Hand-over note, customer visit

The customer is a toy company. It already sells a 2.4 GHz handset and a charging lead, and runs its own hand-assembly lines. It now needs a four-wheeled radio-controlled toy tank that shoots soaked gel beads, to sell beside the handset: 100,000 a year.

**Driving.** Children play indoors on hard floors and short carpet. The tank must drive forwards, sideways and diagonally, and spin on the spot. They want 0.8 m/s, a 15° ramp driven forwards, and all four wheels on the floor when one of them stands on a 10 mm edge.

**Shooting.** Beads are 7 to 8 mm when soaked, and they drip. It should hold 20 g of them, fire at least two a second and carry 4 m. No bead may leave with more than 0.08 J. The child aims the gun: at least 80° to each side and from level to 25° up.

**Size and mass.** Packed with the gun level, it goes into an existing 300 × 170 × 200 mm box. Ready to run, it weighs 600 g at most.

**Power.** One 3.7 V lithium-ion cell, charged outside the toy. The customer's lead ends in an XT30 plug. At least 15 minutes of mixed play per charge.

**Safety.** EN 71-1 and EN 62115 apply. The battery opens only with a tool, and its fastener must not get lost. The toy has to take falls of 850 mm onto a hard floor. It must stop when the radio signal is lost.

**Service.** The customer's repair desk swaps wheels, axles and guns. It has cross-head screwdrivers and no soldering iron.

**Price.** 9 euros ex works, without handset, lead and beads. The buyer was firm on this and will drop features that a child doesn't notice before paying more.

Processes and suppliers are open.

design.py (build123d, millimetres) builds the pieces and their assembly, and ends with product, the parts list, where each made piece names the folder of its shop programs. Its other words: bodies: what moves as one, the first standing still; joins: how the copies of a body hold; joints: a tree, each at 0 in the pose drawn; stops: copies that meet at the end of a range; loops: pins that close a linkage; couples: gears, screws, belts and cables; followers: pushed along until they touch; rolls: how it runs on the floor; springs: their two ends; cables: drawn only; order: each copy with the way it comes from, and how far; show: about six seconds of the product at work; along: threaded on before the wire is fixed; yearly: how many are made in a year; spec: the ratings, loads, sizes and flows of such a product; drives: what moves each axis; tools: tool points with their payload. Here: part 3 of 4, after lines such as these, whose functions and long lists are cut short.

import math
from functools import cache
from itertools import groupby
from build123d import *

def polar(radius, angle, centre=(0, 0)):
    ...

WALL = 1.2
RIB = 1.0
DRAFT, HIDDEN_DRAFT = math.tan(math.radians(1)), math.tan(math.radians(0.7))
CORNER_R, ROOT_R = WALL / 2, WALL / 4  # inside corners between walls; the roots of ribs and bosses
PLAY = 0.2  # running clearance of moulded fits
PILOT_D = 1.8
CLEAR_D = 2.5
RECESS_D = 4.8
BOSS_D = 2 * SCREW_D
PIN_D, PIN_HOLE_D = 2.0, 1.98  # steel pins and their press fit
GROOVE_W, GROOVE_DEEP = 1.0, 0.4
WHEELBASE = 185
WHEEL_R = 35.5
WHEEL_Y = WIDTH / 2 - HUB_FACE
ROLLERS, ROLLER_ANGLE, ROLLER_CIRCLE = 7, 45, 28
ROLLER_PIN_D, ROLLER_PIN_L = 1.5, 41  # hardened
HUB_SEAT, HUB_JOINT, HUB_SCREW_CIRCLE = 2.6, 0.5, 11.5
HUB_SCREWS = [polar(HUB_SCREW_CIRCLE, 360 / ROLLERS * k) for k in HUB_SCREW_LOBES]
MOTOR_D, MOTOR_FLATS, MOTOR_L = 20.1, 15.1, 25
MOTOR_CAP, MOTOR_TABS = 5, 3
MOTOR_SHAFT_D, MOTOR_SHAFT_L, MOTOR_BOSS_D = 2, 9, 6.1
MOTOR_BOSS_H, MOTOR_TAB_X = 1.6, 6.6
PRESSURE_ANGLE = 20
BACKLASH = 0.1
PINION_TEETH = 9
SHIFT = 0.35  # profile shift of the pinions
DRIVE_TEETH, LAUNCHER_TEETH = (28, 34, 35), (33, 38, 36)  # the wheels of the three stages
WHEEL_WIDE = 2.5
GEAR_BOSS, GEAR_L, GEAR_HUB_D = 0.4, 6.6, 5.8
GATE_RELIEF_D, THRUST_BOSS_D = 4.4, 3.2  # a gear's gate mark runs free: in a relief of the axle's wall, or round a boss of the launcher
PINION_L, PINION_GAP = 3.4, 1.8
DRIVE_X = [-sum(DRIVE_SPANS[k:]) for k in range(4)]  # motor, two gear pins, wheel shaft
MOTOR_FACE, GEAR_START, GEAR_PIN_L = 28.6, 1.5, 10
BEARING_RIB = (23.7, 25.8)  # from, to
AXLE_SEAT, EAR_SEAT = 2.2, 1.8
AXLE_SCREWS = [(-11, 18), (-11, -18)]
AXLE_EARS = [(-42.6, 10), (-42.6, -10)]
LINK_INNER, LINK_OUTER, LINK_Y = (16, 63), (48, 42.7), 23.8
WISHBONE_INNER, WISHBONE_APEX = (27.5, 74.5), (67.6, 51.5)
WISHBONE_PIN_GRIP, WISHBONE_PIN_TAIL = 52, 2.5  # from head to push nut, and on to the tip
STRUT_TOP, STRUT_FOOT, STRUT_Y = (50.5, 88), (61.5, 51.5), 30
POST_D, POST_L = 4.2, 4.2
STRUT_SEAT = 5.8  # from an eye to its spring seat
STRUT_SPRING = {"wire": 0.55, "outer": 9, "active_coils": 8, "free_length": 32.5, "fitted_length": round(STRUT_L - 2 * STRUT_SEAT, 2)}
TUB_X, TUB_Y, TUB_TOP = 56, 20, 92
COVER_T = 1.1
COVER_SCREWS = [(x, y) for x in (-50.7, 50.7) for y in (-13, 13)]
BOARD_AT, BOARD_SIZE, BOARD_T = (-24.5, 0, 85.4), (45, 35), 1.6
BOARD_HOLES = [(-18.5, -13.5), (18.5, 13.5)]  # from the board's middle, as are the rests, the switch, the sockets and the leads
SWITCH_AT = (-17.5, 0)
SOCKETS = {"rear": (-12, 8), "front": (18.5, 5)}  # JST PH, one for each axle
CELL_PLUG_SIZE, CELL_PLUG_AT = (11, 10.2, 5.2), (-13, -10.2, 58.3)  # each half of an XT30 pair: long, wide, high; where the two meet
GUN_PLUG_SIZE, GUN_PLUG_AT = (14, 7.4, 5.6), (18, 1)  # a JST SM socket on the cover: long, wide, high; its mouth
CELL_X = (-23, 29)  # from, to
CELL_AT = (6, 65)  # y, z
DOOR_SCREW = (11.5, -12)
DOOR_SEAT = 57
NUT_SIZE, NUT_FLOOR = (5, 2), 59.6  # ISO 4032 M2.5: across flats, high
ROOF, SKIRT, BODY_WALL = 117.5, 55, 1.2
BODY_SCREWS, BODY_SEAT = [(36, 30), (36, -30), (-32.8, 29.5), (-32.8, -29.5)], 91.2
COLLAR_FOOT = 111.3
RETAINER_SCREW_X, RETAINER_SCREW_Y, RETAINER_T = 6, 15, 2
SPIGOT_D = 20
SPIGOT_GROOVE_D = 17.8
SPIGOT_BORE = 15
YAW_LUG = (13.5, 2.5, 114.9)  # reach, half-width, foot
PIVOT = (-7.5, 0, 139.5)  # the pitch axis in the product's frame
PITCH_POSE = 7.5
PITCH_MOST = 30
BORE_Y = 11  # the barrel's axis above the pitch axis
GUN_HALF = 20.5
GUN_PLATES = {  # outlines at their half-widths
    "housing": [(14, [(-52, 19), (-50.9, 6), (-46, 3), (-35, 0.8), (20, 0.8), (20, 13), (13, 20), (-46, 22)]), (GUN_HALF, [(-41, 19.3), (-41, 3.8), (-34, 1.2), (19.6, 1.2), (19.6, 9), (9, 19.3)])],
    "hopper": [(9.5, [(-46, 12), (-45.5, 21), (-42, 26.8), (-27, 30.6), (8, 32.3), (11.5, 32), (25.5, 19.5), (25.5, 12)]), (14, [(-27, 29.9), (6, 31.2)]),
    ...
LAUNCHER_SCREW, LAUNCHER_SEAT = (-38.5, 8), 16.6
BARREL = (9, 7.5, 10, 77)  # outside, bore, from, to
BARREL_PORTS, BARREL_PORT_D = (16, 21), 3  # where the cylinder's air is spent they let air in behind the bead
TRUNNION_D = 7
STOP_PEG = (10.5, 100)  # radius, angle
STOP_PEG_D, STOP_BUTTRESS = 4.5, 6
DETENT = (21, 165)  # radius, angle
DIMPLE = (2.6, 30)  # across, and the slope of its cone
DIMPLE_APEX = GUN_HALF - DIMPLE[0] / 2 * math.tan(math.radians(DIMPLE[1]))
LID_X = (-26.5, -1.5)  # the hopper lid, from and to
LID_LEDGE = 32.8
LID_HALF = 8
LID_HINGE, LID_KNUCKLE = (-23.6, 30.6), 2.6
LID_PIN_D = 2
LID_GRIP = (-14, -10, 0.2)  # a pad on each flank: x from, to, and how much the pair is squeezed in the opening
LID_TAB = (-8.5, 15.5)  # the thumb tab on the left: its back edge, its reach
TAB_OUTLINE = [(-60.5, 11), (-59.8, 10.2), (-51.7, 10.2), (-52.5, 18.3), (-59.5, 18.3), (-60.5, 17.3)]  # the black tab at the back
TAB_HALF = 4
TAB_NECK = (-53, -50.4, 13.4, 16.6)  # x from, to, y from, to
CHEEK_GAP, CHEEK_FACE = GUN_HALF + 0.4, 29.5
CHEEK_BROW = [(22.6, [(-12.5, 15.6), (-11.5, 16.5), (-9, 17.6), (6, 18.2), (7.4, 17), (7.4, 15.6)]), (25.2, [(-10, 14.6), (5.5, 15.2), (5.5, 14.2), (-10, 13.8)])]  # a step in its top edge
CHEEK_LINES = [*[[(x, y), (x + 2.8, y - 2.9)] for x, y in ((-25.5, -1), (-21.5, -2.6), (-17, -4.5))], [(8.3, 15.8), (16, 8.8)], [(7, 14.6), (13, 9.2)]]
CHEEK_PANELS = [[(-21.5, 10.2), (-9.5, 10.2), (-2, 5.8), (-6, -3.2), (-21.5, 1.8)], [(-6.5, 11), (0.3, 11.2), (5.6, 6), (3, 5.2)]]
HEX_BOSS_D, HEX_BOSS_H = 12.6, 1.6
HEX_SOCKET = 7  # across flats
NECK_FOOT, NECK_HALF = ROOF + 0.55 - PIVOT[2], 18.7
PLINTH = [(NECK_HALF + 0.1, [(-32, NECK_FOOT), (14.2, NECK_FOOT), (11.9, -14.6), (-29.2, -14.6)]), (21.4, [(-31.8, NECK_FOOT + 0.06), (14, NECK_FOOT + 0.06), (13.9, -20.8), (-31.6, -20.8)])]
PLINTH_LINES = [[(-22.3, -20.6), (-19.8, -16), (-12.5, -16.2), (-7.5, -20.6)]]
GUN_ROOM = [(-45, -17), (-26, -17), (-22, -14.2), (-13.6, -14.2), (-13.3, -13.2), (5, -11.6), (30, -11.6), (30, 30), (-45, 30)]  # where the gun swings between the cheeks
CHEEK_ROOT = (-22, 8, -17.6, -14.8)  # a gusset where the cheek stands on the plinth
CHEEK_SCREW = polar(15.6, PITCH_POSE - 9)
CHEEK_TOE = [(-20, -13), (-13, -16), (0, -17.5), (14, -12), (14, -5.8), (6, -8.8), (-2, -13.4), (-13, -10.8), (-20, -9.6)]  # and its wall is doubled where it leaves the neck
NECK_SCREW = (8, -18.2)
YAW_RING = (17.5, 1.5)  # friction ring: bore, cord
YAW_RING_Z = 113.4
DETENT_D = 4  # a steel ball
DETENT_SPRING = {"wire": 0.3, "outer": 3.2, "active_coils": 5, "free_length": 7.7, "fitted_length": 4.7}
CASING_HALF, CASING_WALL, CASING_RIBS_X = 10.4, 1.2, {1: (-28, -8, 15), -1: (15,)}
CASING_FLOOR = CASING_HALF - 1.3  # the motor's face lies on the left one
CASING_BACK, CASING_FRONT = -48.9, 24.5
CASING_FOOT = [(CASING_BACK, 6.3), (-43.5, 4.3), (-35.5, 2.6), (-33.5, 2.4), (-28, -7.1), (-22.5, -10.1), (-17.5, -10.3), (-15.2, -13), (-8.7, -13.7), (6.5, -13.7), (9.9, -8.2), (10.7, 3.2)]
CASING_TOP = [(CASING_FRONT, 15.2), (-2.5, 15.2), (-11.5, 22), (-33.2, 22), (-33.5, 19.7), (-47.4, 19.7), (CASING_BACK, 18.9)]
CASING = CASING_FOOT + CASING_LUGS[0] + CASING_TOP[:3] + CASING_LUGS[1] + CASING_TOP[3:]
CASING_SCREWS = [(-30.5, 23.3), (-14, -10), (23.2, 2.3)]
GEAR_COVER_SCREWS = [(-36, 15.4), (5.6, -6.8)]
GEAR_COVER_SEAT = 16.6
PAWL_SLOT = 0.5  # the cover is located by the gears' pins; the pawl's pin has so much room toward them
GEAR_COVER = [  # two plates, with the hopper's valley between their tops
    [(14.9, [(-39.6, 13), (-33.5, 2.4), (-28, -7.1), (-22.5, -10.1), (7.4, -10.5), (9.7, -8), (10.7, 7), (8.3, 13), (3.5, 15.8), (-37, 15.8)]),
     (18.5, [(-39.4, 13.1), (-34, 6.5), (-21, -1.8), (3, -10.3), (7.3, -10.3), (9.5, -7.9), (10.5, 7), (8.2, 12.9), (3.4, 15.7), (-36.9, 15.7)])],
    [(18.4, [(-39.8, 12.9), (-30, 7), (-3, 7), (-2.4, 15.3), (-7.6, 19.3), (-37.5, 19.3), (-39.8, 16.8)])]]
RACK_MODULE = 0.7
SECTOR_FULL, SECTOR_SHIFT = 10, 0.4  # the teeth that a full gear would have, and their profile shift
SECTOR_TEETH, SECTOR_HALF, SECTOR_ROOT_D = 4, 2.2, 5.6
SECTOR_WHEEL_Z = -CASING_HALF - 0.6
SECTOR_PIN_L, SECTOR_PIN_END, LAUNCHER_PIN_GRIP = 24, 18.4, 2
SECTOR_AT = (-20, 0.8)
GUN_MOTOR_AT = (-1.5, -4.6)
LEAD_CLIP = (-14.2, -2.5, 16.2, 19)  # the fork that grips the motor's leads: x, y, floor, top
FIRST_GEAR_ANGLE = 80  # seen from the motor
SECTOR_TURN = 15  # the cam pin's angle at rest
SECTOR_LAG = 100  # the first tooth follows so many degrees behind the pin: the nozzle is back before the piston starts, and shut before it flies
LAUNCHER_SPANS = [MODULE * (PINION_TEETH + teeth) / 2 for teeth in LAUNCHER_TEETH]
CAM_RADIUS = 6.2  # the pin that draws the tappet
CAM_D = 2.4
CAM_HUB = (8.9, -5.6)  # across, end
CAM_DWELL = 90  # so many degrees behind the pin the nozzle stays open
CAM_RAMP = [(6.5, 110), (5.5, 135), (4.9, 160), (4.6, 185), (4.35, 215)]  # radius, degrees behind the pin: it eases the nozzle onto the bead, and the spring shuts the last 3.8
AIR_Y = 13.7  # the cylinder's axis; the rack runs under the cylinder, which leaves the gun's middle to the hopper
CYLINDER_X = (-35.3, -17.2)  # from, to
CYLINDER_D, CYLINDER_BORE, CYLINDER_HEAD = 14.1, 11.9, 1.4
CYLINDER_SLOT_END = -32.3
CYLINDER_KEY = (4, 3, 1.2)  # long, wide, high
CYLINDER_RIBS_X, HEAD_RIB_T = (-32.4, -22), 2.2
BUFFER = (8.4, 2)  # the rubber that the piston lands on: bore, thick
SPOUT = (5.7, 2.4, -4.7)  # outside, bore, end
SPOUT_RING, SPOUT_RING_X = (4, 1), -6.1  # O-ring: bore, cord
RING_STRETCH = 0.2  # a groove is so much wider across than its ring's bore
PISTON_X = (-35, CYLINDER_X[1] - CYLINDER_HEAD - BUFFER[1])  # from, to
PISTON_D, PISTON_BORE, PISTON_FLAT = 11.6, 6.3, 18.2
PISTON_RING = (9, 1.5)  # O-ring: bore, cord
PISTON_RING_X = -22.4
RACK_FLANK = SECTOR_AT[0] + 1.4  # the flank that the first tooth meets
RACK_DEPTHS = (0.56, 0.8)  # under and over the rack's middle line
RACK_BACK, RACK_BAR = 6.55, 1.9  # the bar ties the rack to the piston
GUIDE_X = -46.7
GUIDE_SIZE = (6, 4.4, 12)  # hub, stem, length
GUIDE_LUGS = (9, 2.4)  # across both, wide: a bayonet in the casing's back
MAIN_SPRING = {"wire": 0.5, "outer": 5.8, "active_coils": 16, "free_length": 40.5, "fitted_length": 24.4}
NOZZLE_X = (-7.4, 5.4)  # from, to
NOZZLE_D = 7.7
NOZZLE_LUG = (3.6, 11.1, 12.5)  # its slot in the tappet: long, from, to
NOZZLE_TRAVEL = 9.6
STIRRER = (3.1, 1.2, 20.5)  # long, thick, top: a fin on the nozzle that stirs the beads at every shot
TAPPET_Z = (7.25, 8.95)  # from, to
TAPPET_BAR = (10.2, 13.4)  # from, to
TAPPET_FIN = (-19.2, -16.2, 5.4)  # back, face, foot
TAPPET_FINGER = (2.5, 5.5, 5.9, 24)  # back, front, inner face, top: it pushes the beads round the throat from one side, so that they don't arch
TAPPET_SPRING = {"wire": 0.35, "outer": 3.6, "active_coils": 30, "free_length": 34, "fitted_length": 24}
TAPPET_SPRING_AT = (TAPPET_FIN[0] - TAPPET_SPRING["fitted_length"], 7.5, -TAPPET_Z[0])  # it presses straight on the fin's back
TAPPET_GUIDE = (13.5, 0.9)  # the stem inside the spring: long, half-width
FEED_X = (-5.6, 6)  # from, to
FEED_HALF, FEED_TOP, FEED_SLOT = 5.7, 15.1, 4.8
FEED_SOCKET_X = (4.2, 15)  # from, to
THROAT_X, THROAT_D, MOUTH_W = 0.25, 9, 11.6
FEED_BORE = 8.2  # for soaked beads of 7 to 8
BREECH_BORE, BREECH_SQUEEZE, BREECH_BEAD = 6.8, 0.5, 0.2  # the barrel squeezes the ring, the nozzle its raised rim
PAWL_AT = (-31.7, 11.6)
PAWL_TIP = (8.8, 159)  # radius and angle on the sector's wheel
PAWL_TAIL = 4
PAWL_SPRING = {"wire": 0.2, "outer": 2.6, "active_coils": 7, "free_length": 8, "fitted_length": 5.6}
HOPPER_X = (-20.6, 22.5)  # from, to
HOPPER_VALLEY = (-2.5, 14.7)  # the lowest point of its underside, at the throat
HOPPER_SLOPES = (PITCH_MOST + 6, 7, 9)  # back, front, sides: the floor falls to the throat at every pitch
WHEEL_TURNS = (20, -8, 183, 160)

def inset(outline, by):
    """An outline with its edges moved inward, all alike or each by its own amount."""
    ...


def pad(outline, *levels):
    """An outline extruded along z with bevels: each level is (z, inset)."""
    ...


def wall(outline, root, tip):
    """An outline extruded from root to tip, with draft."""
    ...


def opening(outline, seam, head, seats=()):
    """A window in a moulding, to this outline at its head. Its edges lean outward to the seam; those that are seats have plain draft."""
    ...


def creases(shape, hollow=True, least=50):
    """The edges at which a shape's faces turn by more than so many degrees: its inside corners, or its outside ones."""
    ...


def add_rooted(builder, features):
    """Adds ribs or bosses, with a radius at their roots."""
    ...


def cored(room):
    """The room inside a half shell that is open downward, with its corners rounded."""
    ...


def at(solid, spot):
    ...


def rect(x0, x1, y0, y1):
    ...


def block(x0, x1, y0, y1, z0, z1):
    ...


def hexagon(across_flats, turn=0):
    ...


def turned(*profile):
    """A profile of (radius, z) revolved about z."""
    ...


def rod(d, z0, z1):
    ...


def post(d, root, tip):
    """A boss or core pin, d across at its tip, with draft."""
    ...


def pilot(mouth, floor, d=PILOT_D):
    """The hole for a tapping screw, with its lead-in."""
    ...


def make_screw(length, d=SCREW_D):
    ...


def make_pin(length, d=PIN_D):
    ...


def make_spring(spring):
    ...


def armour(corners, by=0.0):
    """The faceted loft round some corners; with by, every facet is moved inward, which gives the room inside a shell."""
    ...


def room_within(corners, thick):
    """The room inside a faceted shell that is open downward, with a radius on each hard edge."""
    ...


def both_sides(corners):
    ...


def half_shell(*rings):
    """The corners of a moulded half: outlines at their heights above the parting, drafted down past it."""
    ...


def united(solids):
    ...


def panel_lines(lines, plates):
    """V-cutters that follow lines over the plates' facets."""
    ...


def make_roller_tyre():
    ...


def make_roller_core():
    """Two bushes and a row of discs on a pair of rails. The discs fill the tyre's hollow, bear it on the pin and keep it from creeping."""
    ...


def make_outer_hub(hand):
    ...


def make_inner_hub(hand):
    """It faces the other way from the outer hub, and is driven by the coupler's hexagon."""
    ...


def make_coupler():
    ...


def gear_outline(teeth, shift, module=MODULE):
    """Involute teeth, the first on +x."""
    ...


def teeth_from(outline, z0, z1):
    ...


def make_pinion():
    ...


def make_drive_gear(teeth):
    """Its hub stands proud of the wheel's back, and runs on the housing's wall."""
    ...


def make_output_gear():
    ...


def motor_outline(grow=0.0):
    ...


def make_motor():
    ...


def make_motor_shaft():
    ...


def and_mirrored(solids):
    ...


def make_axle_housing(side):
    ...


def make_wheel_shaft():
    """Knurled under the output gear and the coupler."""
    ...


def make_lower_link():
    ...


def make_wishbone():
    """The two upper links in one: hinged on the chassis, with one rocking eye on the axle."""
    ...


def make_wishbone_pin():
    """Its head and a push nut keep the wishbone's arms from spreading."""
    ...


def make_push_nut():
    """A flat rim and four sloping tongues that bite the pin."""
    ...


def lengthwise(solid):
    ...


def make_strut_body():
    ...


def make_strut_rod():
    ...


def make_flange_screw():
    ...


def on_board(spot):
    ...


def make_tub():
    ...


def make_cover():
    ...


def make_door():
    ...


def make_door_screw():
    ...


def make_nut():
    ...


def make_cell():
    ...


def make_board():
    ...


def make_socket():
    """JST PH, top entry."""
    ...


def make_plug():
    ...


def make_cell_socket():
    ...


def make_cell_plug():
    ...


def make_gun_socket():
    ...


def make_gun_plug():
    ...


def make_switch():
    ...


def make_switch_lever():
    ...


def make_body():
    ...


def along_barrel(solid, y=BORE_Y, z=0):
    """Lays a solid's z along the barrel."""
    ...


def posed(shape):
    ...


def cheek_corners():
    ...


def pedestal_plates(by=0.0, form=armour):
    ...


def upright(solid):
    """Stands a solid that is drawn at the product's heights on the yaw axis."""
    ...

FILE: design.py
@cache
def pedestal_skin(side):
    outer, groove, seat, foot = SPIGOT_D / 2, SPIGOT_GROOVE_D / 2, (YAW_RING[0] + RING_STRETCH) / 2, COLLAR_FOOT - RETAINER_T - 0.1
    with BuildPart() as skin:
        add([pedestal_plates(), posed(armour(half_shell(*CHEEK_BROW)))])
        panels = [pad(panel, (CHEEK_FACE + 0.1, -0.1), (CHEEK_FACE - GROOVE_DEEP, 0.4)) for panel in CHEEK_PANELS]
        add([posed(cutter) for cutter in panel_lines(CHEEK_LINES, [cheek_corners()]) + panels] + panel_lines(PLINTH_LINES, [half_shell(*PLINTH)]), mode=Mode.SUBTRACT)
        add(posed(pad([polar(HEX_BOSS_D / 2, 22.5 + 45 * k) for k in range(8)], (CHEEK_FACE - 1.1, 0), (CHEEK_FACE + 0.7, 0.1), (CHEEK_FACE + HEX_BOSS_H, 1))))
        add(posed(pad(hexagon(HEX_SOCKET), (CHEEK_FACE + HEX_BOSS_H, 0), (CHEEK_FACE + 0.1, 0.5))), mode=Mode.SUBTRACT)
        add(upright(turned((0, foot - 1.4), (outer - 0.5, foot - 1.4), (outer, foot - 0.9), (outer, foot), (groove, foot), (groove, COLLAR_FOOT + 0.1), (outer, COLLAR_FOOT + 0.1),
                           (outer, YAW_RING_Z - 1), (seat, YAW_RING_Z - 1), (seat, YAW_RING_Z + 1), (outer, YAW_RING_Z + 1), (outer, ROOF + 0.9), (0, ROOF + 0.9))))
        add(upright(block(0, YAW_LUG[0], -YAW_LUG[1], YAW_LUG[1], YAW_LUG[2], ROOF + 0.9)))
        add(at(post(RECESS_D - 0.1, 35, 2), CHEEK_SCREW if side > 0 else NECK_SCREW), mode=Mode.SUBTRACT)
        if side < 0:
            add(at(post(PILOT_D + 0.4, 35, 8), CHEEK_SCREW), mode=Mode.SUBTRACT)
    return skin.part


def stop_ribs(angle, way):
    """A rib from the trunnion's socket to the cheek's rim, which the gun's peg meets at this angle, and its buttress."""
    face, radius = STOP_PEG_D / 2 + 0.02, STOP_PEG[0]
    outlines = rect(1, 2 * radius, way * face, way * (face + 1.4)), rect(radius - 0.7, radius + 0.7, way * (face + 0.5), way * (face + STOP_BUTTRESS))
    return [wall(outline, CHEEK_FACE, CHEEK_GAP).rotate(Axis.Z, angle) for outline in outlines]


def gun_room():
    return opening(GUN_ROOM, -1, CHEEK_GAP)


def spigot_bore():
    return upright(rod(SPIGOT_BORE, COLLAR_FOOT - RETAINER_T - 2.5, ROOF + 3))


def make_pedestal(side):
    """Each half takes one screw's head and the other screw's thread."""
    screw, other = (CHEEK_SCREW, NECK_SCREW)[::side]
    with BuildPart() as half:
        add(pedestal_skin(side))
        add([pedestal_plates(WALL, room_within), block(-50, 50, -40, 30, -15, 0), gun_room(), spigot_bore()], mode=Mode.SUBTRACT)
        fittings = [post(TRUNNION_D + 2.6, CHEEK_FACE, CHEEK_GAP - 0.2), post(RECESS_D + 1.8, CHEEK_FACE, 0).moved(Location(screw)), post(BOSS_D, CHEEK_FACE, 0).moved(Location(other))]
        fittings += [wall(rect(*CHEEK_ROOT), CHEEK_FACE, NECK_HALF - WALL - 0.1), wall(CHEEK_TOE, CHEEK_FACE, NECK_HALF - 0.5).cut(gun_room())]
        fittings += stop_ribs(STOP_PEG[1], -1) + stop_ribs(STOP_PEG[1] + PITCH_MOST, 1) + [wall(rect(-0.7, 0.7, CHEEK_ROOT[3] - 1, 0), CHEEK_FACE, CHEEK_GAP)]
        if side < 0:  # the level gun lies on this collar, and on the right half's boss
            fittings.append(at(post(RECESS_D + 2.25, CHEEK_FACE, NECK_HALF), CHEEK_SCREW))
        if side > 0:
            fittings.append(post(DETENT_D + 2.2, CHEEK_FACE, CHEEK_GAP).moved(Location(polar(DETENT[0], DETENT[1] + PITCH_POSE))))
        add(united(fittings).intersect(pedestal_skin(side)))
        add(turned((0, CHEEK_GAP - 0.2), (TRUNNION_D / 2 + 0.45, CHEEK_GAP - 0.2), (TRUNNION_D / 2 + 0.12, CHEEK_GAP + 0.2), (TRUNNION_D / 2 + 0.04, CHEEK_FACE - WALL), (0, CHEEK_FACE - WALL)), mode=Mode.SUBTRACT)
        add([rod(CLEAR_D, 0, 2).moved(Location(screw)), pilot(0, NECK_HALF - WALL if side > 0 else 6.8).moved(Location(other))], mode=Mode.SUBTRACT)
        if side > 0:
            add(post(DETENT_D, CHEEK_GAP, CHEEK_FACE - WALL).moved(Location(polar(DETENT[0], DETENT[1] + PITCH_POSE))), mode=Mode.SUBTRACT)
        else:
            mirror(about=Plane.XY, mode=Mode.REPLACE)
    return half.part


def make_detent():
    with BuildPart() as ball:
        Sphere(DETENT_D / 2)
    return ball.part


def tab_pocket():
    """The tab is cored from below."""
    return Plane.XZ * wall(rect(TAB_OUTLINE[0][0] + 1.6, TAB_NECK[0] - 0.5, 1.3 - TAB_HALF, TAB_HALF - 1.3), 2, 1.6 - TAB_OUTLINE[3][1])


def make_rear_tab():
    _, front, low, high = TAB_NECK
    with BuildPart() as tab:
        add(pad(TAB_OUTLINE, (0, 0), (TAB_HALF - 0.7, 0.06), (TAB_HALF, 0.5)))
        add([block(TAB_NECK[0], front + 0.6, low, high, 0, TAB_HALF - 1.5), wall(rect(front + 0.1, front + 1.3, low - 0.8, high + 0.8), 0, TAB_HALF)])
        mirror(about=Plane.XY)
        add(tab_pocket(), mode=Mode.SUBTRACT)
    return tab.part


def lid_section():
    """Its side outline; z is up."""
    (x, z), front = LID_HINGE, LID_X[1] - PLAY
    with BuildSketch(mode=Mode.PRIVATE) as section:
        Polygon(polar(LID_KNUCKLE, 94, LID_HINGE), (-5, 34.4), (front, 34.4), (front, LID_LEDGE), (front - 1.6, LID_LEDGE), (x + 3, z + 0.6), (x, z), align=None)
        with Locations(LID_HINGE):
            Circle(LID_KNUCKLE)
    return section.face()


def lid_hollow(by=0.0):
    (x, z), front = LID_HINGE, LID_X[1] - 1.8
    outline = [(x - 1.4, z - 4), (x - 1.4, z + 0.5), (x - 0.3, z + 1.4), (-5, 33.2), (front, 33.2), (front, z - 4)]
    return Plane.XZ * pad(inset(outline, -by), (WALL - by - LID_HALF, 0), (LID_HALF - WALL + by, 0))


def make_lid():
    """A soft flap that continues the gun's crest; z is up here."""
    (x, z), (start, end, squeeze), (back, reach) = LID_HINGE, LID_GRIP, LID_TAB
    with BuildPart() as lid:
        add(Plane.XZ * teeth_from(lid_section(), -LID_HALF, LID_HALF))
        add(Plane.XZ * teeth_from(lid_section(), -LID_HALF - PLAY, LID_HALF + PLAY + squeeze).intersect(block(start, end, 0, 40, -20, 20)).solid())
        add(pad(rect(back, LID_X[1] - 2 * PLAY, LID_HALF - WALL, reach), (LID_LEDGE, 0), (33.9, 0), (34.15, [0, 0, 0.3, 0.3])))
        add(lid_hollow(), mode=Mode.SUBTRACT)
        with Locations(Location((x, 0, z), (90, 0, 0)), Location((x, 0, z), (-90, 0, 0))):  # pins
            add(rod(LID_PIN_D - PLAY, LID_HALF - WALL, LID_HALF + 1.3))
    return lid.part

def launcher_centres():
    """Motor, first gear, second gear and sector."""
    first = polar(LAUNCHER_SPANS[0], FIRST_GEAR_ANGLE, GUN_MOTOR_AT)
    apart, (_, ahead, behind) = math.dist(first, SECTOR_AT), LAUNCHER_SPANS
    turn = math.atan2(first[1] - SECTOR_AT[1], first[0] - SECTOR_AT[0]) + math.acos((apart ** 2 + behind ** 2 - ahead ** 2) / (2 * apart * behind))
    return [GUN_MOTOR_AT, first, polar(behind, math.degrees(turn), SECTOR_AT), SECTOR_AT]


def spring_pocket(seat, y, spring, way, root, tip):
    """Three walls round a spring's end; way is the side on which the spring lies."""
    half = spring["outer"] / 2 + 0.1
    return wall(rect(*sorted((seat - way * 1.25, seat + way * 2.2)), y - half - WALL, y + half + WALL), root, tip).cut(block(*sorted((seat, seat + way * 3)), y - half, y + half, root, tip))


@cache
def casing_skin(side):
    """side 1: the right half; -1: the left one before it is mirrored."""
    with BuildPart() as skin:
        add(wall(CASING, 0, CASING_HALF))
        fillet(creases(skin.part), CORNER_R)
        if side > 0:
            with BuildSketch(Plane.XY.offset(CASING_HALF)):
                with Locations(GUN_MOTOR_AT):
                    add(motor_outline(1.3))
            extrude(amount=MOTOR_L - CASING_FLOOR - CASING_HALF + WALL, taper=0.7)
            x, y, floor, top = LEAD_CLIP
            add(wall(rect(x - 0.7, x + 0.7, y - 2, y + 2), CASING_HALF, top))
            add(pad(rect(x - 1, x + 1, y - 0.45, y + 0.45), (floor, 0), (top - 0.4, 0), (top, -0.3)), mode=Mode.SUBTRACT)
            add(at(post(BOSS_D, CASING_HALF, LAUNCHER_SEAT - WALL), LAUNCHER_SCREW))
            add(at(pilot(LAUNCHER_SEAT - WALL, CASING_HALF - 0.3), LAUNCHER_SCREW), mode=Mode.SUBTRACT)
        else:
            with Locations(*GEAR_COVER_SCREWS):
                add(post(BOSS_D, CASING_HALF, GEAR_COVER_SEAT - CASING_WALL))
                add(pilot(GEAR_COVER_SEAT - CASING_WALL, CASING_HALF - 0.3), mode=Mode.SUBTRACT)
            add(spring_pocket(PAWL_AT[0] + 0.9 + PAWL_SPRING["fitted_length"], PAWL_AT[1] + PAWL_TAIL, PAWL_SPRING, -1, CASING_HALF, CASING_HALF + 2.9))
            add(at(rod(THRUST_BOSS_D, CASING_HALF, CASING_HALF + GEAR_BOSS), launcher_centres()[1]))
            add([at(rod(PIN_HOLE_D, CASING_HALF - LAUNCHER_PIN_GRIP, CASING_HALF + GEAR_BOSS), spot) for spot in (*launcher_centres()[1:3], PAWL_AT)], mode=Mode.SUBTRACT)
    return skin.part


def cradle(d, back, front, y=BORE_Y):
    """A half-round seat along the barrel, its ends drafted."""
    return along_barrel(rod(d, back - 1, front + 1), y).intersect(wall(rect(back - 0.04, front + 0.04, -10, 30), -1, d / 2 + 1)).solid()


def motor_seat(grow, mouth, floor):
    return at(Solid.extrude_taper(motor_outline(grow).moved(Location((0, 0, mouth))), (0, 0, floor - mouth), 0.7), GUN_MOTOR_AT)


def casing_bores():
    """For the barrel and for the spring's guide."""
    return [along_barrel(rod(BARREL[0] + PLAY, 20, CASING_FRONT + 1)), along_barrel(rod(GUIDE_SIZE[0] + PLAY, CASING_BACK - 1, GUIDE_X), AIR_Y)]


def casing_windows(side):
    """For the cylinder's end, the hopper, the rack and the guide's lugs, and on the left for the tappet's finger."""
    (back, head), lug = CYLINDER_X, GUIDE_LUGS[1] / 2 + 0.15
    finger = opening(rect(TAPPET_FINGER[0] - NOZZLE_TRAVEL - 0.3, FEED_X[1] - 0.15, TAPPET_BAR[1] + 0.05, 22.5), 0, TAPPET_Z[0] + PLAY, seats=(0,))
    return [opening(rect(back - 1.1, CASING_TOP[4][0], PISTON_FLAT, 21), 0, 5.4), opening(rect(head + HEAD_RIB_T + 1.3, 26, FEED_TOP - WALL - 0.15, 23), 0, FEED_HALF + 0.4),
            opening(rect(GUIDE_X, back + 2, 0, RACK_BACK + 0.5), 0, SECTOR_HALF + 0.3),
            opening(rect(CASING_BACK - 1, GUIDE_X, AIR_Y - lug, AIR_Y + lug), 0, GUIDE_LUGS[0] / 2 + PLAY)] + [finger] * (side < 0)


def make_casing(side):
    """The launcher is built up in the left half, where its springs have their seats."""
    floor, root, (back, head), (low, high) = CASING_FLOOR, CASING_FLOOR + 0.5, CYLINDER_X, TAPPET_BAR
    drawn_back, foot = TAPPET_FIN[0] - NOZZLE_TRAVEL - PLAY, (TAPPET_FIN[2], high + 0.17)[side < 0]
    with BuildPart() as casing:
        add(casing_skin(side))
        add(cored(wall(inset(CASING_FOOT + [(CASING_FRONT, CASING_FOOT[-1][1])] + CASING_TOP, CASING_WALL), 0, floor)), mode=Mode.SUBTRACT)
        ribs = [wall(rect(x0, x1, y0, 21.5), root, 0) for x0, x1, y0 in ((CYLINDER_RIBS_X[0] - 0.7, CYLINDER_RIBS_X[0] + 0.7, low - 0.6), (CYLINDER_RIBS_X[1] - 0.7, CYLINDER_RIBS_X[1] + 0.7, foot),
                                                                         (head - 0.1, head + HEAD_RIB_T, foot), (FEED_X[1], FEED_X[1] + 1.45, 3.6))]
        ribs += [wall(rect(CASING_BACK + 0.5, x, y - 0.7, y + 0.7), root, 2) for x, y in ((back + 0.1, AIR_Y), (back - 1.8 if side > 0 else TAPPET_SPRING_AT[0] - 0.5, AIR_Y - 4.4))]  # the piston's rails
        fittings = [at(post(BOSS_D + 0.2, root, 0), spot) for spot in CASING_SCREWS[1:]]
        if side > 0:
            ribs += [at(post(BOSS_D, root, SECTOR_HALF + PLAY), SECTOR_AT), wall(rect(FEED_X[0] - 1.45, FEED_X[0], 3.6, 7), root, 0),
                     wall(rect(THROAT_X - 0.7, THROAT_X + 0.7, 3.6, 15), root, FEED_HALF + 0.1)]
        else:
            fittings += [block(x0, FEED_X[1] + 0.5, y0, y1, TAPPET_Z[0], root) for x0, y0, y1 in ((-12, low - 1.3, low - 0.1), (drawn_back, high + 0.1, high + 1.3))]  # the tappet's rails
            fittings += [at(rod(4.4, TAPPET_Z[0] + 0.4, root), spot) for spot in (*launcher_centres()[1:3], PAWL_AT)]
            fittings.append(spring_pocket(*TAPPET_SPRING_AT[:2], TAPPET_SPRING, 1, floor, TAPPET_Z[0] - TAPPET_SPRING["outer"] / 2))
        add_rooted(casing, united(ribs).intersect(casing_skin(side)))
        add(united(fittings).intersect(casing_skin(side)))
        seats = [cradle(CYLINDER_D + 0.06, back - 0.1, head + 0.05, AIR_Y), cradle(PISTON_D + 0.3, CASING_BACK + CASING_WALL + 0.2, back + 0.5, AIR_Y).intersect(block(-50, 0, 0, PISTON_FLAT, 0, floor)).solid(),
                 along_barrel(rod(NOZZLE_D + 0.6, head - 1, FEED_X[0] + 1)), along_barrel(rod(2 * FEED_HALF, FEED_X[0] + 1, FEED_SOCKET_X[1])), *casing_bores(), *casing_windows(side),
                 wall(rect(head - 0.5, head + 4, BORE_Y, STIRRER[2] + 0.3), 0, STIRRER[1] / 2 + 0.3), wall(rect(head - 6, head + 4, 4.5, RACK_BACK + 1.5), 0, SECTOR_HALF + 0.3),
                 at(rod(MOTOR_BOSS_D + 0.1, 0, 20), GUN_MOTOR_AT)]
        if side > 0:
            end, (long, wide, tall) = MOTOR_L - floor + 0.05, CYLINDER_KEY
            seats += [motor_seat(0.2, 0, end - MOTOR_CAP), motor_seat(-0.35, end - MOTOR_CAP, end), wall(rect(back - 0.1, back + long + 0.2, AIR_Y - wide / 2 - 0.15, AIR_Y + wide / 2 + 0.15), 0, CYLINDER_D / 2 + tall + 0.2)]
            seats += [at(rod(3, 0, 20), (GUN_MOTOR_AT[0] + way * MOTOR_TAB_X, GUN_MOTOR_AT[1])) for way in (1, -1)]
            seats += [at(rod(PIN_HOLE_D, 0, SECTOR_PIN_L - SECTOR_PIN_END), SECTOR_AT)] + [at(post(CLEAR_D - 0.1, 0, CASING_HALF), spot) for spot in CASING_SCREWS]
        else:
            seats += [motor_seat(0.2, 0, floor), at(rod(2 * CAM_RADIUS + CAM_D + 0.6, TAPPET_Z[0] - 0.2, 11), SECTOR_AT)] + [at(pilot(0, floor), spot) for spot in CASING_SCREWS]
        add(seats, mode=Mode.SUBTRACT)
        if side < 0:
            mirror(about=Plane.XY, mode=Mode.REPLACE)
    return casing.part


def gear_cover_plates(by=0.0, form=armour):
    return united([form(half_shell(*rings), by) for rings in GEAR_COVER])


@cache
def gear_cover_skin():
    with BuildPart() as skin:
        add(gear_cover_plates())
        add([at(post(RECESS_D - 0.2, 19, GEAR_COVER_SEAT), spot) for spot in GEAR_COVER_SCREWS], mode=Mode.SUBTRACT)
    return skin.part


def make_gear_cover():
    centres, spring = launcher_centres(), (PAWL_AT[0] + 4.4, PAWL_AT[1] + PAWL_TAIL)
    with BuildPart() as cover:
        add(gear_cover_skin())
        add([gear_cover_plates(CASING_WALL, room_within), block(-50, 20, -20, 30, -5, CASING_HALF)], mode=Mode.SUBTRACT)
        fittings = [at(post(RECESS_D + 1.8, 18, GEAR_COVER_SEAT - CASING_WALL), spot) for spot in GEAR_COVER_SCREWS]
        fittings += [at(post(2.2, 18, WHEEL_WIDE + GEAR_BOSS + PLAY - SECTOR_WHEEL_Z), polar(2.2, 205, SECTOR_AT)), at(post(2.2, 18, CASING_HALF + 3.2), spring)]  # they keep the sector and the pawl's spring in
        fittings.append(at(rod(THRUST_BOSS_D, CASING_FLOOR + GEAR_START + GEAR_L - GEAR_BOSS + PLAY / 2, 18), centres[2]))
        add(united(fittings).intersect(gear_cover_skin()))
        add([at(rod(PIN_D + 0.05, 15, 19), spot) for spot in centres[1:]] + [at(rod(MOTOR_SHAFT_D + 0.8, 15, 19), centres[0])], mode=Mode.SUBTRACT)
        with BuildSketch(Plane.XY.offset(15)), Locations(PAWL_AT):
            SlotCenterToCenter(PAWL_SLOT, PIN_D + 0.05, rotation=math.degrees(math.atan2(centres[1][1] - PAWL_AT[1], centres[1][0] - PAWL_AT[0])))
        extrude(amount=4, mode=Mode.SUBTRACT)
        add([at(rod(CLEAR_D, 14, 19), spot) for spot in GEAR_COVER_SCREWS], mode=Mode.SUBTRACT)
        mirror(about=Plane.XY, mode=Mode.REPLACE)
    return cover.part


def cam_outline():
    """The tappet's cam: its pin lies on +x, and the dwell and the ramp follow clockwise."""
    reach = CAM_RADIUS + CAM_D / 2
    ramp = [polar(radius, -behind) for radius, behind in [(reach, CAM_DWELL), *CAM_RAMP]]
    with BuildSketch(mode=Mode.PRIVATE) as cam:
        with BuildLine():
            ThreePointArc((reach, 0), polar(reach, -CAM_DWELL / 2), ramp[0])
            Spline(*ramp)
            Polyline(ramp[-1], (0, 0), (reach, 0))
        make_face()
        Circle(CAM_HUB[0] / 2)
        with Locations((CAM_RADIUS - 0.02, 0)):
            Circle(CAM_D / 2)
    return cam.face()


def sector_hollow():
    """The cam is cored from the wheel's back."""
    back, floor = SECTOR_WHEEL_Z - WHEEL_WIDE, -TAPPET_Z[0] - WALL
    return united([post(CAM_HUB[0] - 2.4, back, floor), *[at(post(3.2, back, floor), polar(4.4, -behind)) for behind in (36, 58, 80)]]).cut(post(4.2, floor, back))


def make_sector():
    """Wheel, cam and sector are one moulding, so the launcher's timing is in the mould."""
    face, back, pitch, root = SECTOR_WHEEL_Z, SECTOR_WHEEL_Z - WHEEL_WIDE, 360 / SECTOR_FULL, -SECTOR_HALF - PLAY
    fan = [(0, 0), *[polar(10, pitch * (k + 0.5) - SECTOR_LAG) for k in range(-SECTOR_TEETH, 1)]]
    top = CAM_HUB[0] - 2 * (TAPPET_Z[0] + root) * HIDDEN_DRAFT - 0.01
    with BuildPart() as sector:
        with BuildSketch(Plane.XY.offset(root)):
            add(gear_outline(SECTOR_FULL, SECTOR_SHIFT, RACK_MODULE).rotate(Axis.Z, -SECTOR_LAG))
            Polygon(*inset(fan, 0.1), align=None, mode=Mode.INTERSECT)
            Circle(top / 2 - 0.01, mode=Mode.INTERSECT)
        extrude(amount=SECTOR_HALF - root, dir=(0, 0, 1))
        hub = post(top, -TAPPET_Z[0], root)
        add([hub.intersect(wall(fan, -TAPPET_Z[0], root)).solid(), hub.intersect(rod(20, -TAPPET_Z[0], CAM_HUB[1])).solid(), post(SECTOR_ROOT_D - 0.12, CAM_HUB[1], SECTOR_HALF)])
        loft([at(cam_outline().scale(grow, about=(0, 0, 0)), (0, 0, z)) for grow, z in ((1.01, face), (1, -TAPPET_Z[0]))], ruled=True)
        add([rod(4.2, back - GEAR_BOSS, back), teeth_from(gear_outline(LAUNCHER_TEETH[2], -SHIFT), back, face)])
        add([sector_hollow(), rod(PIN_D + 0.1, back - GEAR_BOSS, SECTOR_HALF)], mode=Mode.SUBTRACT)
    return sector.part


def make_piston():
    (back, front), (under, over), radius = PISTON_X, RACK_DEPTHS, PISTON_D / 2
    groove, pitch, slope = PISTON_RING[0] / 2 + RING_STRETCH, math.pi * RACK_MODULE, math.tan(math.radians(PRESSURE_ANGLE))
    line, half = SECTOR_AT[1] + RACK_MODULE * (SECTOR_FULL / 2 + SECTOR_SHIFT), (pitch / 2 + BACKLASH) / 2
    teeth = [spot for k in range(SECTOR_TEETH) for x in [RACK_FLANK + half + pitch * k] for spot in
             ((x - half - slope * under, line - under), (x - half + slope * over, line + over), (x + half - slope * over, line + over), (x + half + slope * under, line - under))]
    teeth[3:4] = [(RACK_FLANK + 2 * half, line), (RACK_FLANK + 2 * half + 0.55, line - under)]  # the sector's first tooth swings in past this bevel
    nose = teeth[-1][0] + 0.8
    rack = [(back, line + 0.15), (back + 4, line - under), *teeth, (nose, line - under), (nose, RACK_BACK), (back + RACK_BAR + 0.5, RACK_BACK), (back + RACK_BAR, RACK_BACK + 0.5), (back + RACK_BAR, AIR_Y - 4), (back, AIR_Y - 4)]
    with BuildPart() as piston:
        add(along_barrel(turned((0, back), (radius, back), (radius, PISTON_RING_X - 0.9), (groove, PISTON_RING_X - 0.9), (groove, PISTON_RING_X + 0.9), (radius, PISTON_RING_X + 0.9),
                                (radius, front - 0.2), (radius - 0.2, front), (0, front)), AIR_Y))
        add(pad(rack, (-SECTOR_HALF, 0), (SECTOR_HALF, 0)))
        add(pad(rect(back - 1, PISTON_RING_X - 1.8, PISTON_FLAT, 21), (-7, -0.08), (0, 0), (7, -0.08)), mode=Mode.SUBTRACT)  # it runs under the casing's roof
        add(along_barrel(post(PISTON_BORE - 0.15, back, GUIDE_X + MAIN_SPRING["fitted_length"]), AIR_Y), mode=Mode.SUBTRACT)
    return piston.part


def cylinder_slot():
    """The rack's bar runs in here, and air."""
    return wall(rect(-SECTOR_HALF - 0.4, SECTOR_HALF + 0.4, -10, -4), CYLINDER_X[0], CYLINDER_SLOT_END)


def make_cylinder():
    """z runs along the barrel here, as on the buffer, the nozzle, the spring guide and the breech ring. The spout stands below the axis, on the barrel's."""
    (back, front), (outside, bore, end), (long, wide, tall) = CYLINDER_X, SPOUT, CYLINDER_KEY
    floor, groove, half = front - CYLINDER_HEAD, (SPOUT_RING[0] + RING_STRETCH) / 2, 0.65 * SPOUT_RING[1]
    with BuildPart() as cylinder:
        add(turned((CYLINDER_BORE / 2 + 0.15, back), (CYLINDER_D / 2, back), (CYLINDER_D / 2 - 0.17, front), (0, front), (0, floor), (CYLINDER_BORE / 2, floor)))
        with Locations((0, BORE_Y - AIR_Y)):
            add(turned((0, front), (outside / 2, front), (outside / 2, SPOUT_RING_X - half), (groove, SPOUT_RING_X - half), (groove, SPOUT_RING_X + half), (outside / 2, SPOUT_RING_X + half),
                       (outside / 2, end - 0.15), (outside / 2 - 0.15, end), (0, end)))
            add(post(bore - 0.05, floor, end), mode=Mode.SUBTRACT)
        add(wall(rect(-CYLINDER_D / 2 - tall, 0.6 - CYLINDER_D / 2, -wide / 2, wide / 2), back, back + long))  # key
        add(cylinder_slot(), mode=Mode.SUBTRACT)
    return cylinder.part


def make_buffer():
    """It is pushed down the cylinder onto the head, and is tight in the bore."""
    bore, thick = BUFFER
    with BuildPart() as buffer:
        with BuildSketch():
            Circle(CYLINDER_BORE / 2 + 0.1)
            Circle(bore / 2, mode=Mode.SUBTRACT)
        extrude(amount=thick)
    return buffer.part


def make_spring_guide():
    """It is pushed in with its spring through the shut casing's back, and turned a quarter by its grip; the rear tab then lies over the grip."""
    (hub, stem, long), (across_lugs, wide), back = GUIDE_SIZE, GUIDE_LUGS, CASING_BACK - GUIDE_X
    with BuildPart() as guide:
        add(turned((1.3, back), (hub / 2, back), (hub / 2, 0), (stem / 2 + 0.06, 0), (stem / 2 - 0.06, long - 1), (stem / 2 - 0.7, long), (0, long), (0, long - 1.2), (1.1, long - 1.2)))
        seat, tip = back + CASING_WALL, across_lugs / 2
        add(turned((hub / 2 - 0.5, seat), (tip - 0.3, seat), (tip, seat + 0.3), (tip, 0), (hub / 2 - 0.5, 0)).intersect(block(-wide / 2, wide / 2, -5, 5, back, 0)).solids())
        add(rod(hub, back - 1.1, back).intersect(block(-hub, hub, -hub, -1.4, back - 2, back)))
    return guide.part


def make_nozzle():
    (back, front), (thick, low, high), (long, fin, top), bore = NOZZLE_X, NOZZLE_LUG, STIRRER, (SPOUT[0] + PLAY) / 2
    with BuildPart() as nozzle:
        add(turned((bore + 0.2, back), (NOZZLE_D / 2 + 0.11, back), (NOZZLE_D / 2, front - 0.1), (NOZZLE_D / 2 - 0.1, front), (bore + 0.11, front), (bore, back + 0.3)))
        add(block(bore + 0.4, TAPPET_Z[1], low - BORE_Y + PLAY / 2, high - BORE_Y - PLAY / 2, back, back + thick - PLAY))  # the lug lies in the tappet's slot with play, and is pushed at its back
        add(wall(rect(bore + 0.4, TAPPET_Z[0] - 0.1, low - BORE_Y - 0.6, high - BORE_Y + 0.6), back, back + thick))  # a shoulder, which keeps the tappet on its rails
        add(block(-fin / 2, fin / 2, bore + 0.4, top - BORE_Y, back, back + long))
    return nozzle.part


def make_tappet():
    (low, high), (back, face, foot), (inner, outer), (_, y, z) = TAPPET_BAR, TAPPET_FIN, TAPPET_Z, TAPPET_SPRING_AT
    (start, front, side, top), (long, half) = TAPPET_FINGER, TAPPET_GUIDE
    with BuildPart() as tappet:
        with BuildSketch(Plane.XY.offset(-outer)):
            Polygon((back, high), (back, foot + 0.6), (face - 1.2, foot), (face, foot), (face, low - 1), (face + 1, low), (front, low), (front, high), align=None)
            with Locations((NOZZLE_X[0], NOZZLE_LUG[1])):
                Rectangle(NOZZLE_LUG[0], NOZZLE_LUG[2] - NOZZLE_LUG[1], align=Align.MIN, mode=Mode.SUBTRACT)
        extrude(amount=outer - inner, dir=(0, 0, 1))
        add([block(back, back + 1.8, y - 1.5, y + 1.7, -inner, z + 1.7), block(back - long, back, y - half, y + half, z - half, z + half)])  # the return spring's seat and guide
        add(block(start, front, low, top, -inner, -side))
    return tappet.part


def make_feed_piece():
    """z is up here, from the bore."""
    (back, front), half, top = FEED_X, FEED_HALF, FEED_TOP - BORE_Y
    with BuildPart() as feed:
        add([pad(rect(back, front, -half, half), (-half, 0.08), (0, 0), (top, 0.06)), lengthwise(rod(2 * half - 0.1, *FEED_SOCKET_X))])
        add(feed_bores() + [at(post(THROAT_D, half + 0.1, 0), (THROAT_X, 0)), block(THROAT_X - 2.6, THROAT_X + 2.6, -half - 1, half + 1, top - 1.4, top)], mode=Mode.SUBTRACT)
    return feed.part


def feed_bores():
    """From the back: the nozzle's way, with notches for its lug and its fin; from the front: the seat of ring and barrel."""
    (thick, low, high), start, end = NOZZLE_LUG, FEED_X[0] - 1, FEED_SOCKET_X[1]
    back = lengthwise(turned((0, start), (FEED_BORE / 2 + 0.08, start), (FEED_BORE / 2 - 0.03, NOZZLE_X[1]), (0, NOZZLE_X[1])))
    notches = block(start, NOZZLE_X[0] + thick + PLAY, 0, FEED_HALF + 1, low - BORE_Y - 0.8, high - BORE_Y + 0.8), block(start, THROAT_X - 3, -FEED_SLOT / 2, FEED_SLOT / 2, 0, FEED_HALF)
    front = lengthwise(turned((0, NOZZLE_X[1]), (BARREL[0] / 2, NOZZLE_X[1]), (BARREL[0] / 2 + 0.1, end - 0.4), (BARREL[0] / 2 + 0.3, end), (0, end)))
    return [back.fuse(*notches), front]


def make_breech_ring():
    """It seals on the nozzle and on the barrel, and grips the bead until the air comes."""
    long, bore, rim = BARREL[2] - NOZZLE_X[1] + BREECH_SQUEEZE, BREECH_BORE / 2, NOZZLE_D / 2
    with BuildPart() as ring:
        add(turned((bore, -BREECH_BEAD), (rim - 0.1, -BREECH_BEAD), (rim + 0.1, 0), (BARREL[0] / 2, 0), (BARREL[0] / 2, long), (bore + 0.2, long), (bore - 0.1, long - 0.8)))
    return ring.part


def make_barrel():
    outside, bore, back, front = BARREL
    with BuildPart() as barrel:
        with BuildSketch():
            Circle(outside / 2)
            Circle(bore / 2, mode=Mode.SUBTRACT)
        extrude(amount=front - back)
        with Locations(*[(0, 0, z) for z in BARREL_PORTS]):
            Cylinder(BARREL_PORT_D / 2, 2 * outside, rotation=(90, 0, 0), mode=Mode.SUBTRACT)
    return barrel.part


def pawl_tip():
    """Where the pawl's tip lies in a gap of the sector's wheel, from the pawl's pin."""
    x, y = polar(*PAWL_TIP, SECTOR_AT)
    return x - PAWL_AT[0], y - PAWL_AT[1]


def make_pawl():
    x, y = pawl_tip()
    with BuildPart() as pawl:
        with BuildSketch():
            Circle(2.1)
            Polygon((-1.4, 0), (x - 2.6, y + 1), (x - 1.6, y + 0.3), (x, y), (x + 0.05, y + 0.2), (x - 0.9, y + 1.3), (1, 0), align=None)
            Polygon((-0.9, 0), (0.9, 0), (0.9, PAWL_TAIL + 1.5), (-0.5, PAWL_TAIL + 1.5), align=None)
        extrude(amount=-2.9)
        add([block(0.9, 2.4, PAWL_TAIL - 0.65, PAWL_TAIL + 0.65, -2.1, -0.8), post(3.9, -2.9, -GEAR_L)])
        add(rod(PIN_D + 0.1, -GEAR_L, 0), mode=Mode.SUBTRACT)
    return pawl.part


def hopper_funnel(by=0.0):
    """All that lies over the floor's four slopes; z is up."""
    (x0, z0), (back, front, sides) = HOPPER_VALLEY, [math.tan(math.radians(slope)) for slope in HOPPER_SLOPES]
    floor = [(x, y, z0 + max(back * (x0 - x), front * (x - x0)) + sides * y) for x in (HOPPER_X[0] - 3, x0, HOPPER_X[1] + 3) for y in (0, GUN_HALF + 2)]
    return armour(both_sides(floor + [(1.2 * x, 1.2 * y, 40) for x, y, _ in floor]), by)


def hopper_saddle(by=0.0):
    """The floor arches over the barrel's socket."""
    return lengthwise(rod(2 * (FEED_HALF + 0.05 + by), FEED_SOCKET_X[0] - 0.1 - by, HOPPER_X[1] + 1)).moved(Location((0, 0, BORE_Y)))


def make_hopper():
    """A funnel over the throat; z is up here. Its rim follows the inside of the gun's hump, which is the hopper's sides and roof."""
    hump = armour(half_shell(*GUN_PLATES["hopper"]), WALL + 0.15).rotate(Axis.X, 90).intersect(block(*HOPPER_X, -30, 0, 0, 35)).solid()
    start, front, side, top = TAPPET_FINGER
    with BuildPart() as hopper:
        add(hopper_funnel())
        add([hopper_funnel(RIB).cut(hopper_saddle(RIB)), hopper_saddle()], mode=Mode.SUBTRACT)
        add(united(and_mirrored([hump])), mode=Mode.INTERSECT)
        with BuildSketch(Plane.XY.offset(BORE_Y)):  # the mouth, and the slots of fin and finger
            with Locations((THROAT_X, 0)):
                SlotOverall(MOUTH_W, THROAT_D, rotation=90)
                Rectangle(THROAT_D - 3, TAPPET_Z[0], align=(Align.CENTER, Align.MIN))
            Polygon(*rect(NOZZLE_X[0] - 4, THROAT_X, -STIRRER[1] / 2 - 0.4, STIRRER[1] / 2 + 0.4), align=None)
            Polygon(*rect(start - NOZZLE_TRAVEL - 0.4, front + 0.4, side - 0.3, TAPPET_Z[0] + 0.3), align=None)
        extrude(amount=top - BORE_Y, mode=Mode.SUBTRACT)
    return hopper.part


# Places
CORNERS = [(0, 1), (0, -1), (1, 1), (1, -1)]  # the axle, and the side of it, which is also the wheel's hand
ENDS = [Rotation(0, 0, 0), Rotation(0, 0, 180)]
AXLES = [end * Pos(WHEELBASE / 2, 0, WHEEL_R) for end in ENDS]
DRIVES = [AXLES[end] * Rotation(-90 * side, 0, 0) for end, side in CORNERS]
WHEELS = [drive * Pos(Z=WHEEL_Y) * Rotation(Z=turn) for drive, turn in zip(DRIVES, WHEEL_TURNS)]
ROLLER_PLACES = [wheel * Rotation(Z=360 / ROLLERS * k) * Location((ROLLER_CIRCLE, 0, 0), (-ROLLER_ANGLE * hand, 0, 0)) for wheel, (_, hand) in zip(WHEELS, CORNERS) for k in range(ROLLERS)]
OVER = Rotation(180, 0, 0)
TURRET = Location(PIVOT, (90, 0, 0))
GUN = TURRET * Rotation(Z=PITCH_POSE)
GUN_UP = GUN * Rotation(X=-90)
BORE, AIR = (GUN * Location((0, y, 0), (0, 90, 0)) for y in (BORE_Y, AIR_Y))
DETENT_PLACE = TURRET * Pos(*polar(DETENT[0], DETENT[1] + PITCH_POSE), DIMPLE_APEX + DETENT_D / 2 / math.cos(math.radians(DIMPLE[1])))
DETENT_SPRING_PLACE = TURRET * Pos(*polar(DETENT[0], DETENT[1] + PITCH_POSE), CHEEK_FACE - WALL - DETENT_SPRING["fitted_length"])
TAPPET_SPRING_PLACE = GUN * Location(TAPPET_SPRING_AT, (0, 90, 0))
PAWL_PLACE = GUN * Pos(*PAWL_AT, -CASING_HALF - PLAY)
PAWL_SPRING_PLACE = PAWL_PLACE * Location((0.9, PAWL_TAIL, -1.45), (0, 90, 0))
SWITCH_PLACE = Pos(*on_board(SWITCH_AT), BOARD_AT[2]) * Rotation(Z=90) * OVER
CELL_PLUG_PLACE, GUN_PLUG_PLACE = Location(CELL_PLUG_AT, (0, -90, 0)), Pos(*GUN_PLUG_AT, TUB_TOP + COVER_T)


def strung(start, finish, end, y):
    """Lays a piece's x from one suspension pivot toward another, with its z across the car."""
    return ENDS[end] * Location((start[0], y, start[1]), (90, 0, 0)) * Rotation(Z=math.degrees(math.atan2(finish[1] - start[1], finish[0] - start[0])))


def on_post(pivot, end, side, y):
    return ENDS[end] * Location((pivot[0], side * (y + POST_L / 2), pivot[1]), (-90 * side, 0, 0))


def socket_place(name):
    return Pos(*on_board(SOCKETS[name]), BOARD_AT[2] + BOARD_T) * Rotation(Z=90)


def gear_train(frame, centres, wheels, last_turn):
    """The places of pinion, first and second gear, in mesh with the last wheel; the frame lies on the motor's face."""
    turns = [last_turn]
    for (x, y), (wx, wy), teeth in list(zip(centres, centres[1:], wheels))[::-1]:
        line = math.degrees(math.atan2(y - wy, x - wx))
        turns.insert(0, line + 180 - 180 / PINION_TEETH + (line - turns[0]) * teeth / PINION_TEETH)
    heights = PINION_GAP, GEAR_START + GEAR_BOSS, GEAR_START + GEAR_L - GEAR_BOSS
    return [frame * Pos(*centre, z) * Rotation(Z=turn) * Rotation(X=over) for centre, z, turn, over in zip(centres, heights, turns, (0, 0, 180))]


LINKS = [strung(LINK_INNER, LINK_OUTER, end, side * LINK_Y) for end, side in CORNERS]
STRUTS = [strung(STRUT_TOP, STRUT_FOOT, end, side * STRUT_Y) for end, side in CORNERS]
STRUT_RODS = [strung(STRUT_FOOT, STRUT_TOP, end, side * STRUT_Y) for end, side in CORNERS]
STRUT_SPRINGS = [strut * Location((STRUT_SEAT, 0, 0), (0, 90, 0)) for strut in STRUTS]
WISHBONES = [strung(WISHBONE_INNER, WISHBONE_APEX, end, 0) * Rotation(X=-90) for end in (0, 1)]
WISHBONE_PINS = [place * Location((0, WISHBONE_PIN_GRIP / 2, 0), (90, 0, 0)) for place in WISHBONES]
PUSH_NUTS = [place * Pos(Z=WISHBONE_PIN_GRIP) for place in WISHBONE_PINS]
LAUNCHER = GUN * Pos(Z=-CASING_FLOOR) * OVER
MOTORS = [drive * Pos(DRIVE_X[0], 0, MOTOR_FACE) * Rotation(Z=90) for drive in DRIVES] + [GUN * Pos(*GUN_MOTOR_AT, -CASING_FLOOR) * OVER]
TRAINS = [gear_train(drive * Pos(Z=MOTOR_FACE), [(x, 0) for x in DRIVE_X], DRIVE_TEETH, 0) for drive in DRIVES]
TRAINS += [gear_train(LAUNCHER, [(x, -y) for x, y in launcher_centres()], LAUNCHER_TEETH, -SECTOR_TURN)]
SECTOR_PLACE = GUN * Pos(*SECTOR_AT) * Rotation(Z=SECTOR_TURN)


if __name__ == "__main__":
    screw = {length: make_screw(length) for length in (6, 8, 10, 16)}
    outer_hub, inner_hub = ({hand: make(hand) for hand in (1, -1)} for make in (make_outer_hub, make_inner_hub))
    tyre, core, roller_pin, coupler, flange_screw = make_roller_tyre(), make_roller_core(), make_pin(ROLLER_PIN_L, ROLLER_PIN_D), make_coupler(), make_flange_screw()
    upper, lower, shaft, output, gear_pin = make_axle_housing(1), make_axle_housing(-1), make_wheel_shaft(), make_output_gear(), make_pin(GEAR_PIN_L)
    motor, motor_shaft, pinion = make_motor(), make_motor_shaft(), make_pinion()
    first_gear, second_gear = make_drive_gear(DRIVE_TEETH[0]), make_drive_gear(DRIVE_TEETH[1])
    link, wishbone, wishbone_pin, push_nut = make_lower_link(), make_wishbone(), make_wishbone_pin(), make_push_nut()

    strut_body, strut_rod, strut_spring = make_strut_body(), make_strut_rod(), make_spring(STRUT_SPRING)
    socket, plug, launcher_pin = make_socket(), make_plug(), make_pin(GEAR_PIN_L)
    assembly = Compound(children=[
        Location() * make_tub(),  # Chassis tub-1
        Location() * make_cover(),  # Chassis cover-1
        *[Pos(*spot, TUB_TOP + COVER_T) * screw[8] for spot in COVER_SCREWS],  # Cover screw
        Location() * make_door(),  # Battery door-1
        Pos(*DOOR_SCREW, DOOR_SEAT) * OVER * make_door_screw(),  # Door screw-1
        Pos(*DOOR_SCREW, NUT_FLOOR) * make_nut(),  # Door nut-1
        Location((CELL_X[0], *CELL_AT), (0, 90, 0)) * make_cell(),  # Cell-1
        Pos(BOARD_AT) * make_board(),  # Board-1
        *[Pos(*on_board(spot), BOARD_AT[2] + BOARD_T) * screw[8] for spot in BOARD_HOLES],  # Board screw
        SWITCH_PLACE * make_switch(),  # Switch-1
        SWITCH_PLACE * make_switch_lever(),  # Switch lever-1
        *[socket_place(name) * socket for name in ("front", "rear")],  # Axle socket
        *[socket_place(name) * plug for name in ("front", "rear")],  # Axle plug
        CELL_PLUG_PLACE * make_cell_socket(),  # Cell socket-1
        CELL_PLUG_PLACE * make_cell_plug(),  # Cell plug-1
        GUN_PLUG_PLACE * make_gun_socket(),  # Launcher socket-1
        GUN_PLUG_PLACE * make_gun_plug(),  # Launcher plug-1
        *[axle * upper for axle in AXLES],  # Upper axle housing
        *[axle * lower for axle in AXLES],  # Lower axle housing
        *[axle * Pos(*spot, AXLE_SEAT) * screw[8] for axle in AXLES for spot in AXLE_SCREWS],  # Axle screw
        *[axle * Pos(*spot, -EAR_SEAT) * OVER * screw[8] for axle in AXLES for spot in AXLE_EARS],  # Ear screw
        *[place * motor for place in MOTORS],  # Motor
        *[place * motor_shaft for place in MOTORS],  # Motor shaft
        *[train[0] * pinion for train in TRAINS],  # Pinion
        *[train[1] * first_gear for train in TRAINS[:4]],  # First drive gear
        *[train[2] * second_gear for train in TRAINS[:4]],  # Second drive gear
        *[drive * Pos(x, 0, MOTOR_FACE - PLAY) * gear_pin for drive in DRIVES for x in DRIVE_X[1:3]],  # Gear pin
        *[drive * Pos(Z=MOTOR_FACE + GEAR_START + GEAR_BOSS) * output for drive in DRIVES],  # Output gear
        *[drive * Pos(Z=BEARING_RIB[0] - PLAY) * shaft for drive in DRIVES],  # Wheel shaft
        *[wheel * coupler for wheel in WHEELS],  # Coupler
        *[wheel * outer_hub[1] for wheel in WHEELS[0::2]],  # Outer hub A
        *[wheel * outer_hub[-1] for wheel in WHEELS[1::2]],  # Outer hub B
        *[wheel * OVER * inner_hub[1] for wheel in WHEELS[0::2]],  # Inner hub A
        *[wheel * OVER * inner_hub[-1] for wheel in WHEELS[1::2]],  # Inner hub B
        *[wheel * Pos(x, hand * y, HUB_JOINT - 1.5) * OVER * screw[8] for wheel, (_, hand) in zip(WHEELS, CORNERS) for x, y in HUB_SCREWS],  # Hub screw
        *[wheel * Pos(Z=HUB_SEAT + 1.4) * screw[6] for wheel in WHEELS],  # Wheel screw
        *[place * tyre for place in ROLLER_PLACES],  # Roller tyre
        *[place * Rotation(Y=90) * core for place in ROLLER_PLACES],  # Roller core
        *[place * Pos(Z=-ROLLER_PIN_L / 2) * roller_pin for place in ROLLER_PLACES],  # Roller pin
        *[place * link for place in LINKS],  # Lower link
        *[place * wishbone for place in WISHBONES],  # Wishbone
        *[place * wishbone_pin for place in WISHBONE_PINS],  # Wishbone pin
        *[place * push_nut for place in PUSH_NUTS],  # Push nut
        *[place * strut_body for place in STRUTS],  # Strut body
        *[place * strut_rod for place in STRUT_RODS],  # Strut rod
        *[place * strut_spring for place in STRUT_SPRINGS],  # Strut spring
        *[on_post(pivot, *corner, y) * flange_screw for corner in CORNERS for pivot, y in ((LINK_INNER, LINK_Y), (STRUT_TOP, STRUT_Y))],  # Chassis pivot screw
        *[on_post(pivot, *corner, y) * flange_screw for corner in CORNERS for pivot, y in ((LINK_OUTER, LINK_Y), (STRUT_FOOT, STRUT_Y))],  # Axle pivot screw
        *[on_post(WISHBONE_APEX, end, 1, 0) * flange_screw for end in (0, 1)],  # Apex screw
        Location() * make_body(),  # Body shell-1
        *[Pos(*spot, BODY_SEAT - 1.4) * OVER * screw[8] for spot in BODY_SCREWS],  # Body screw
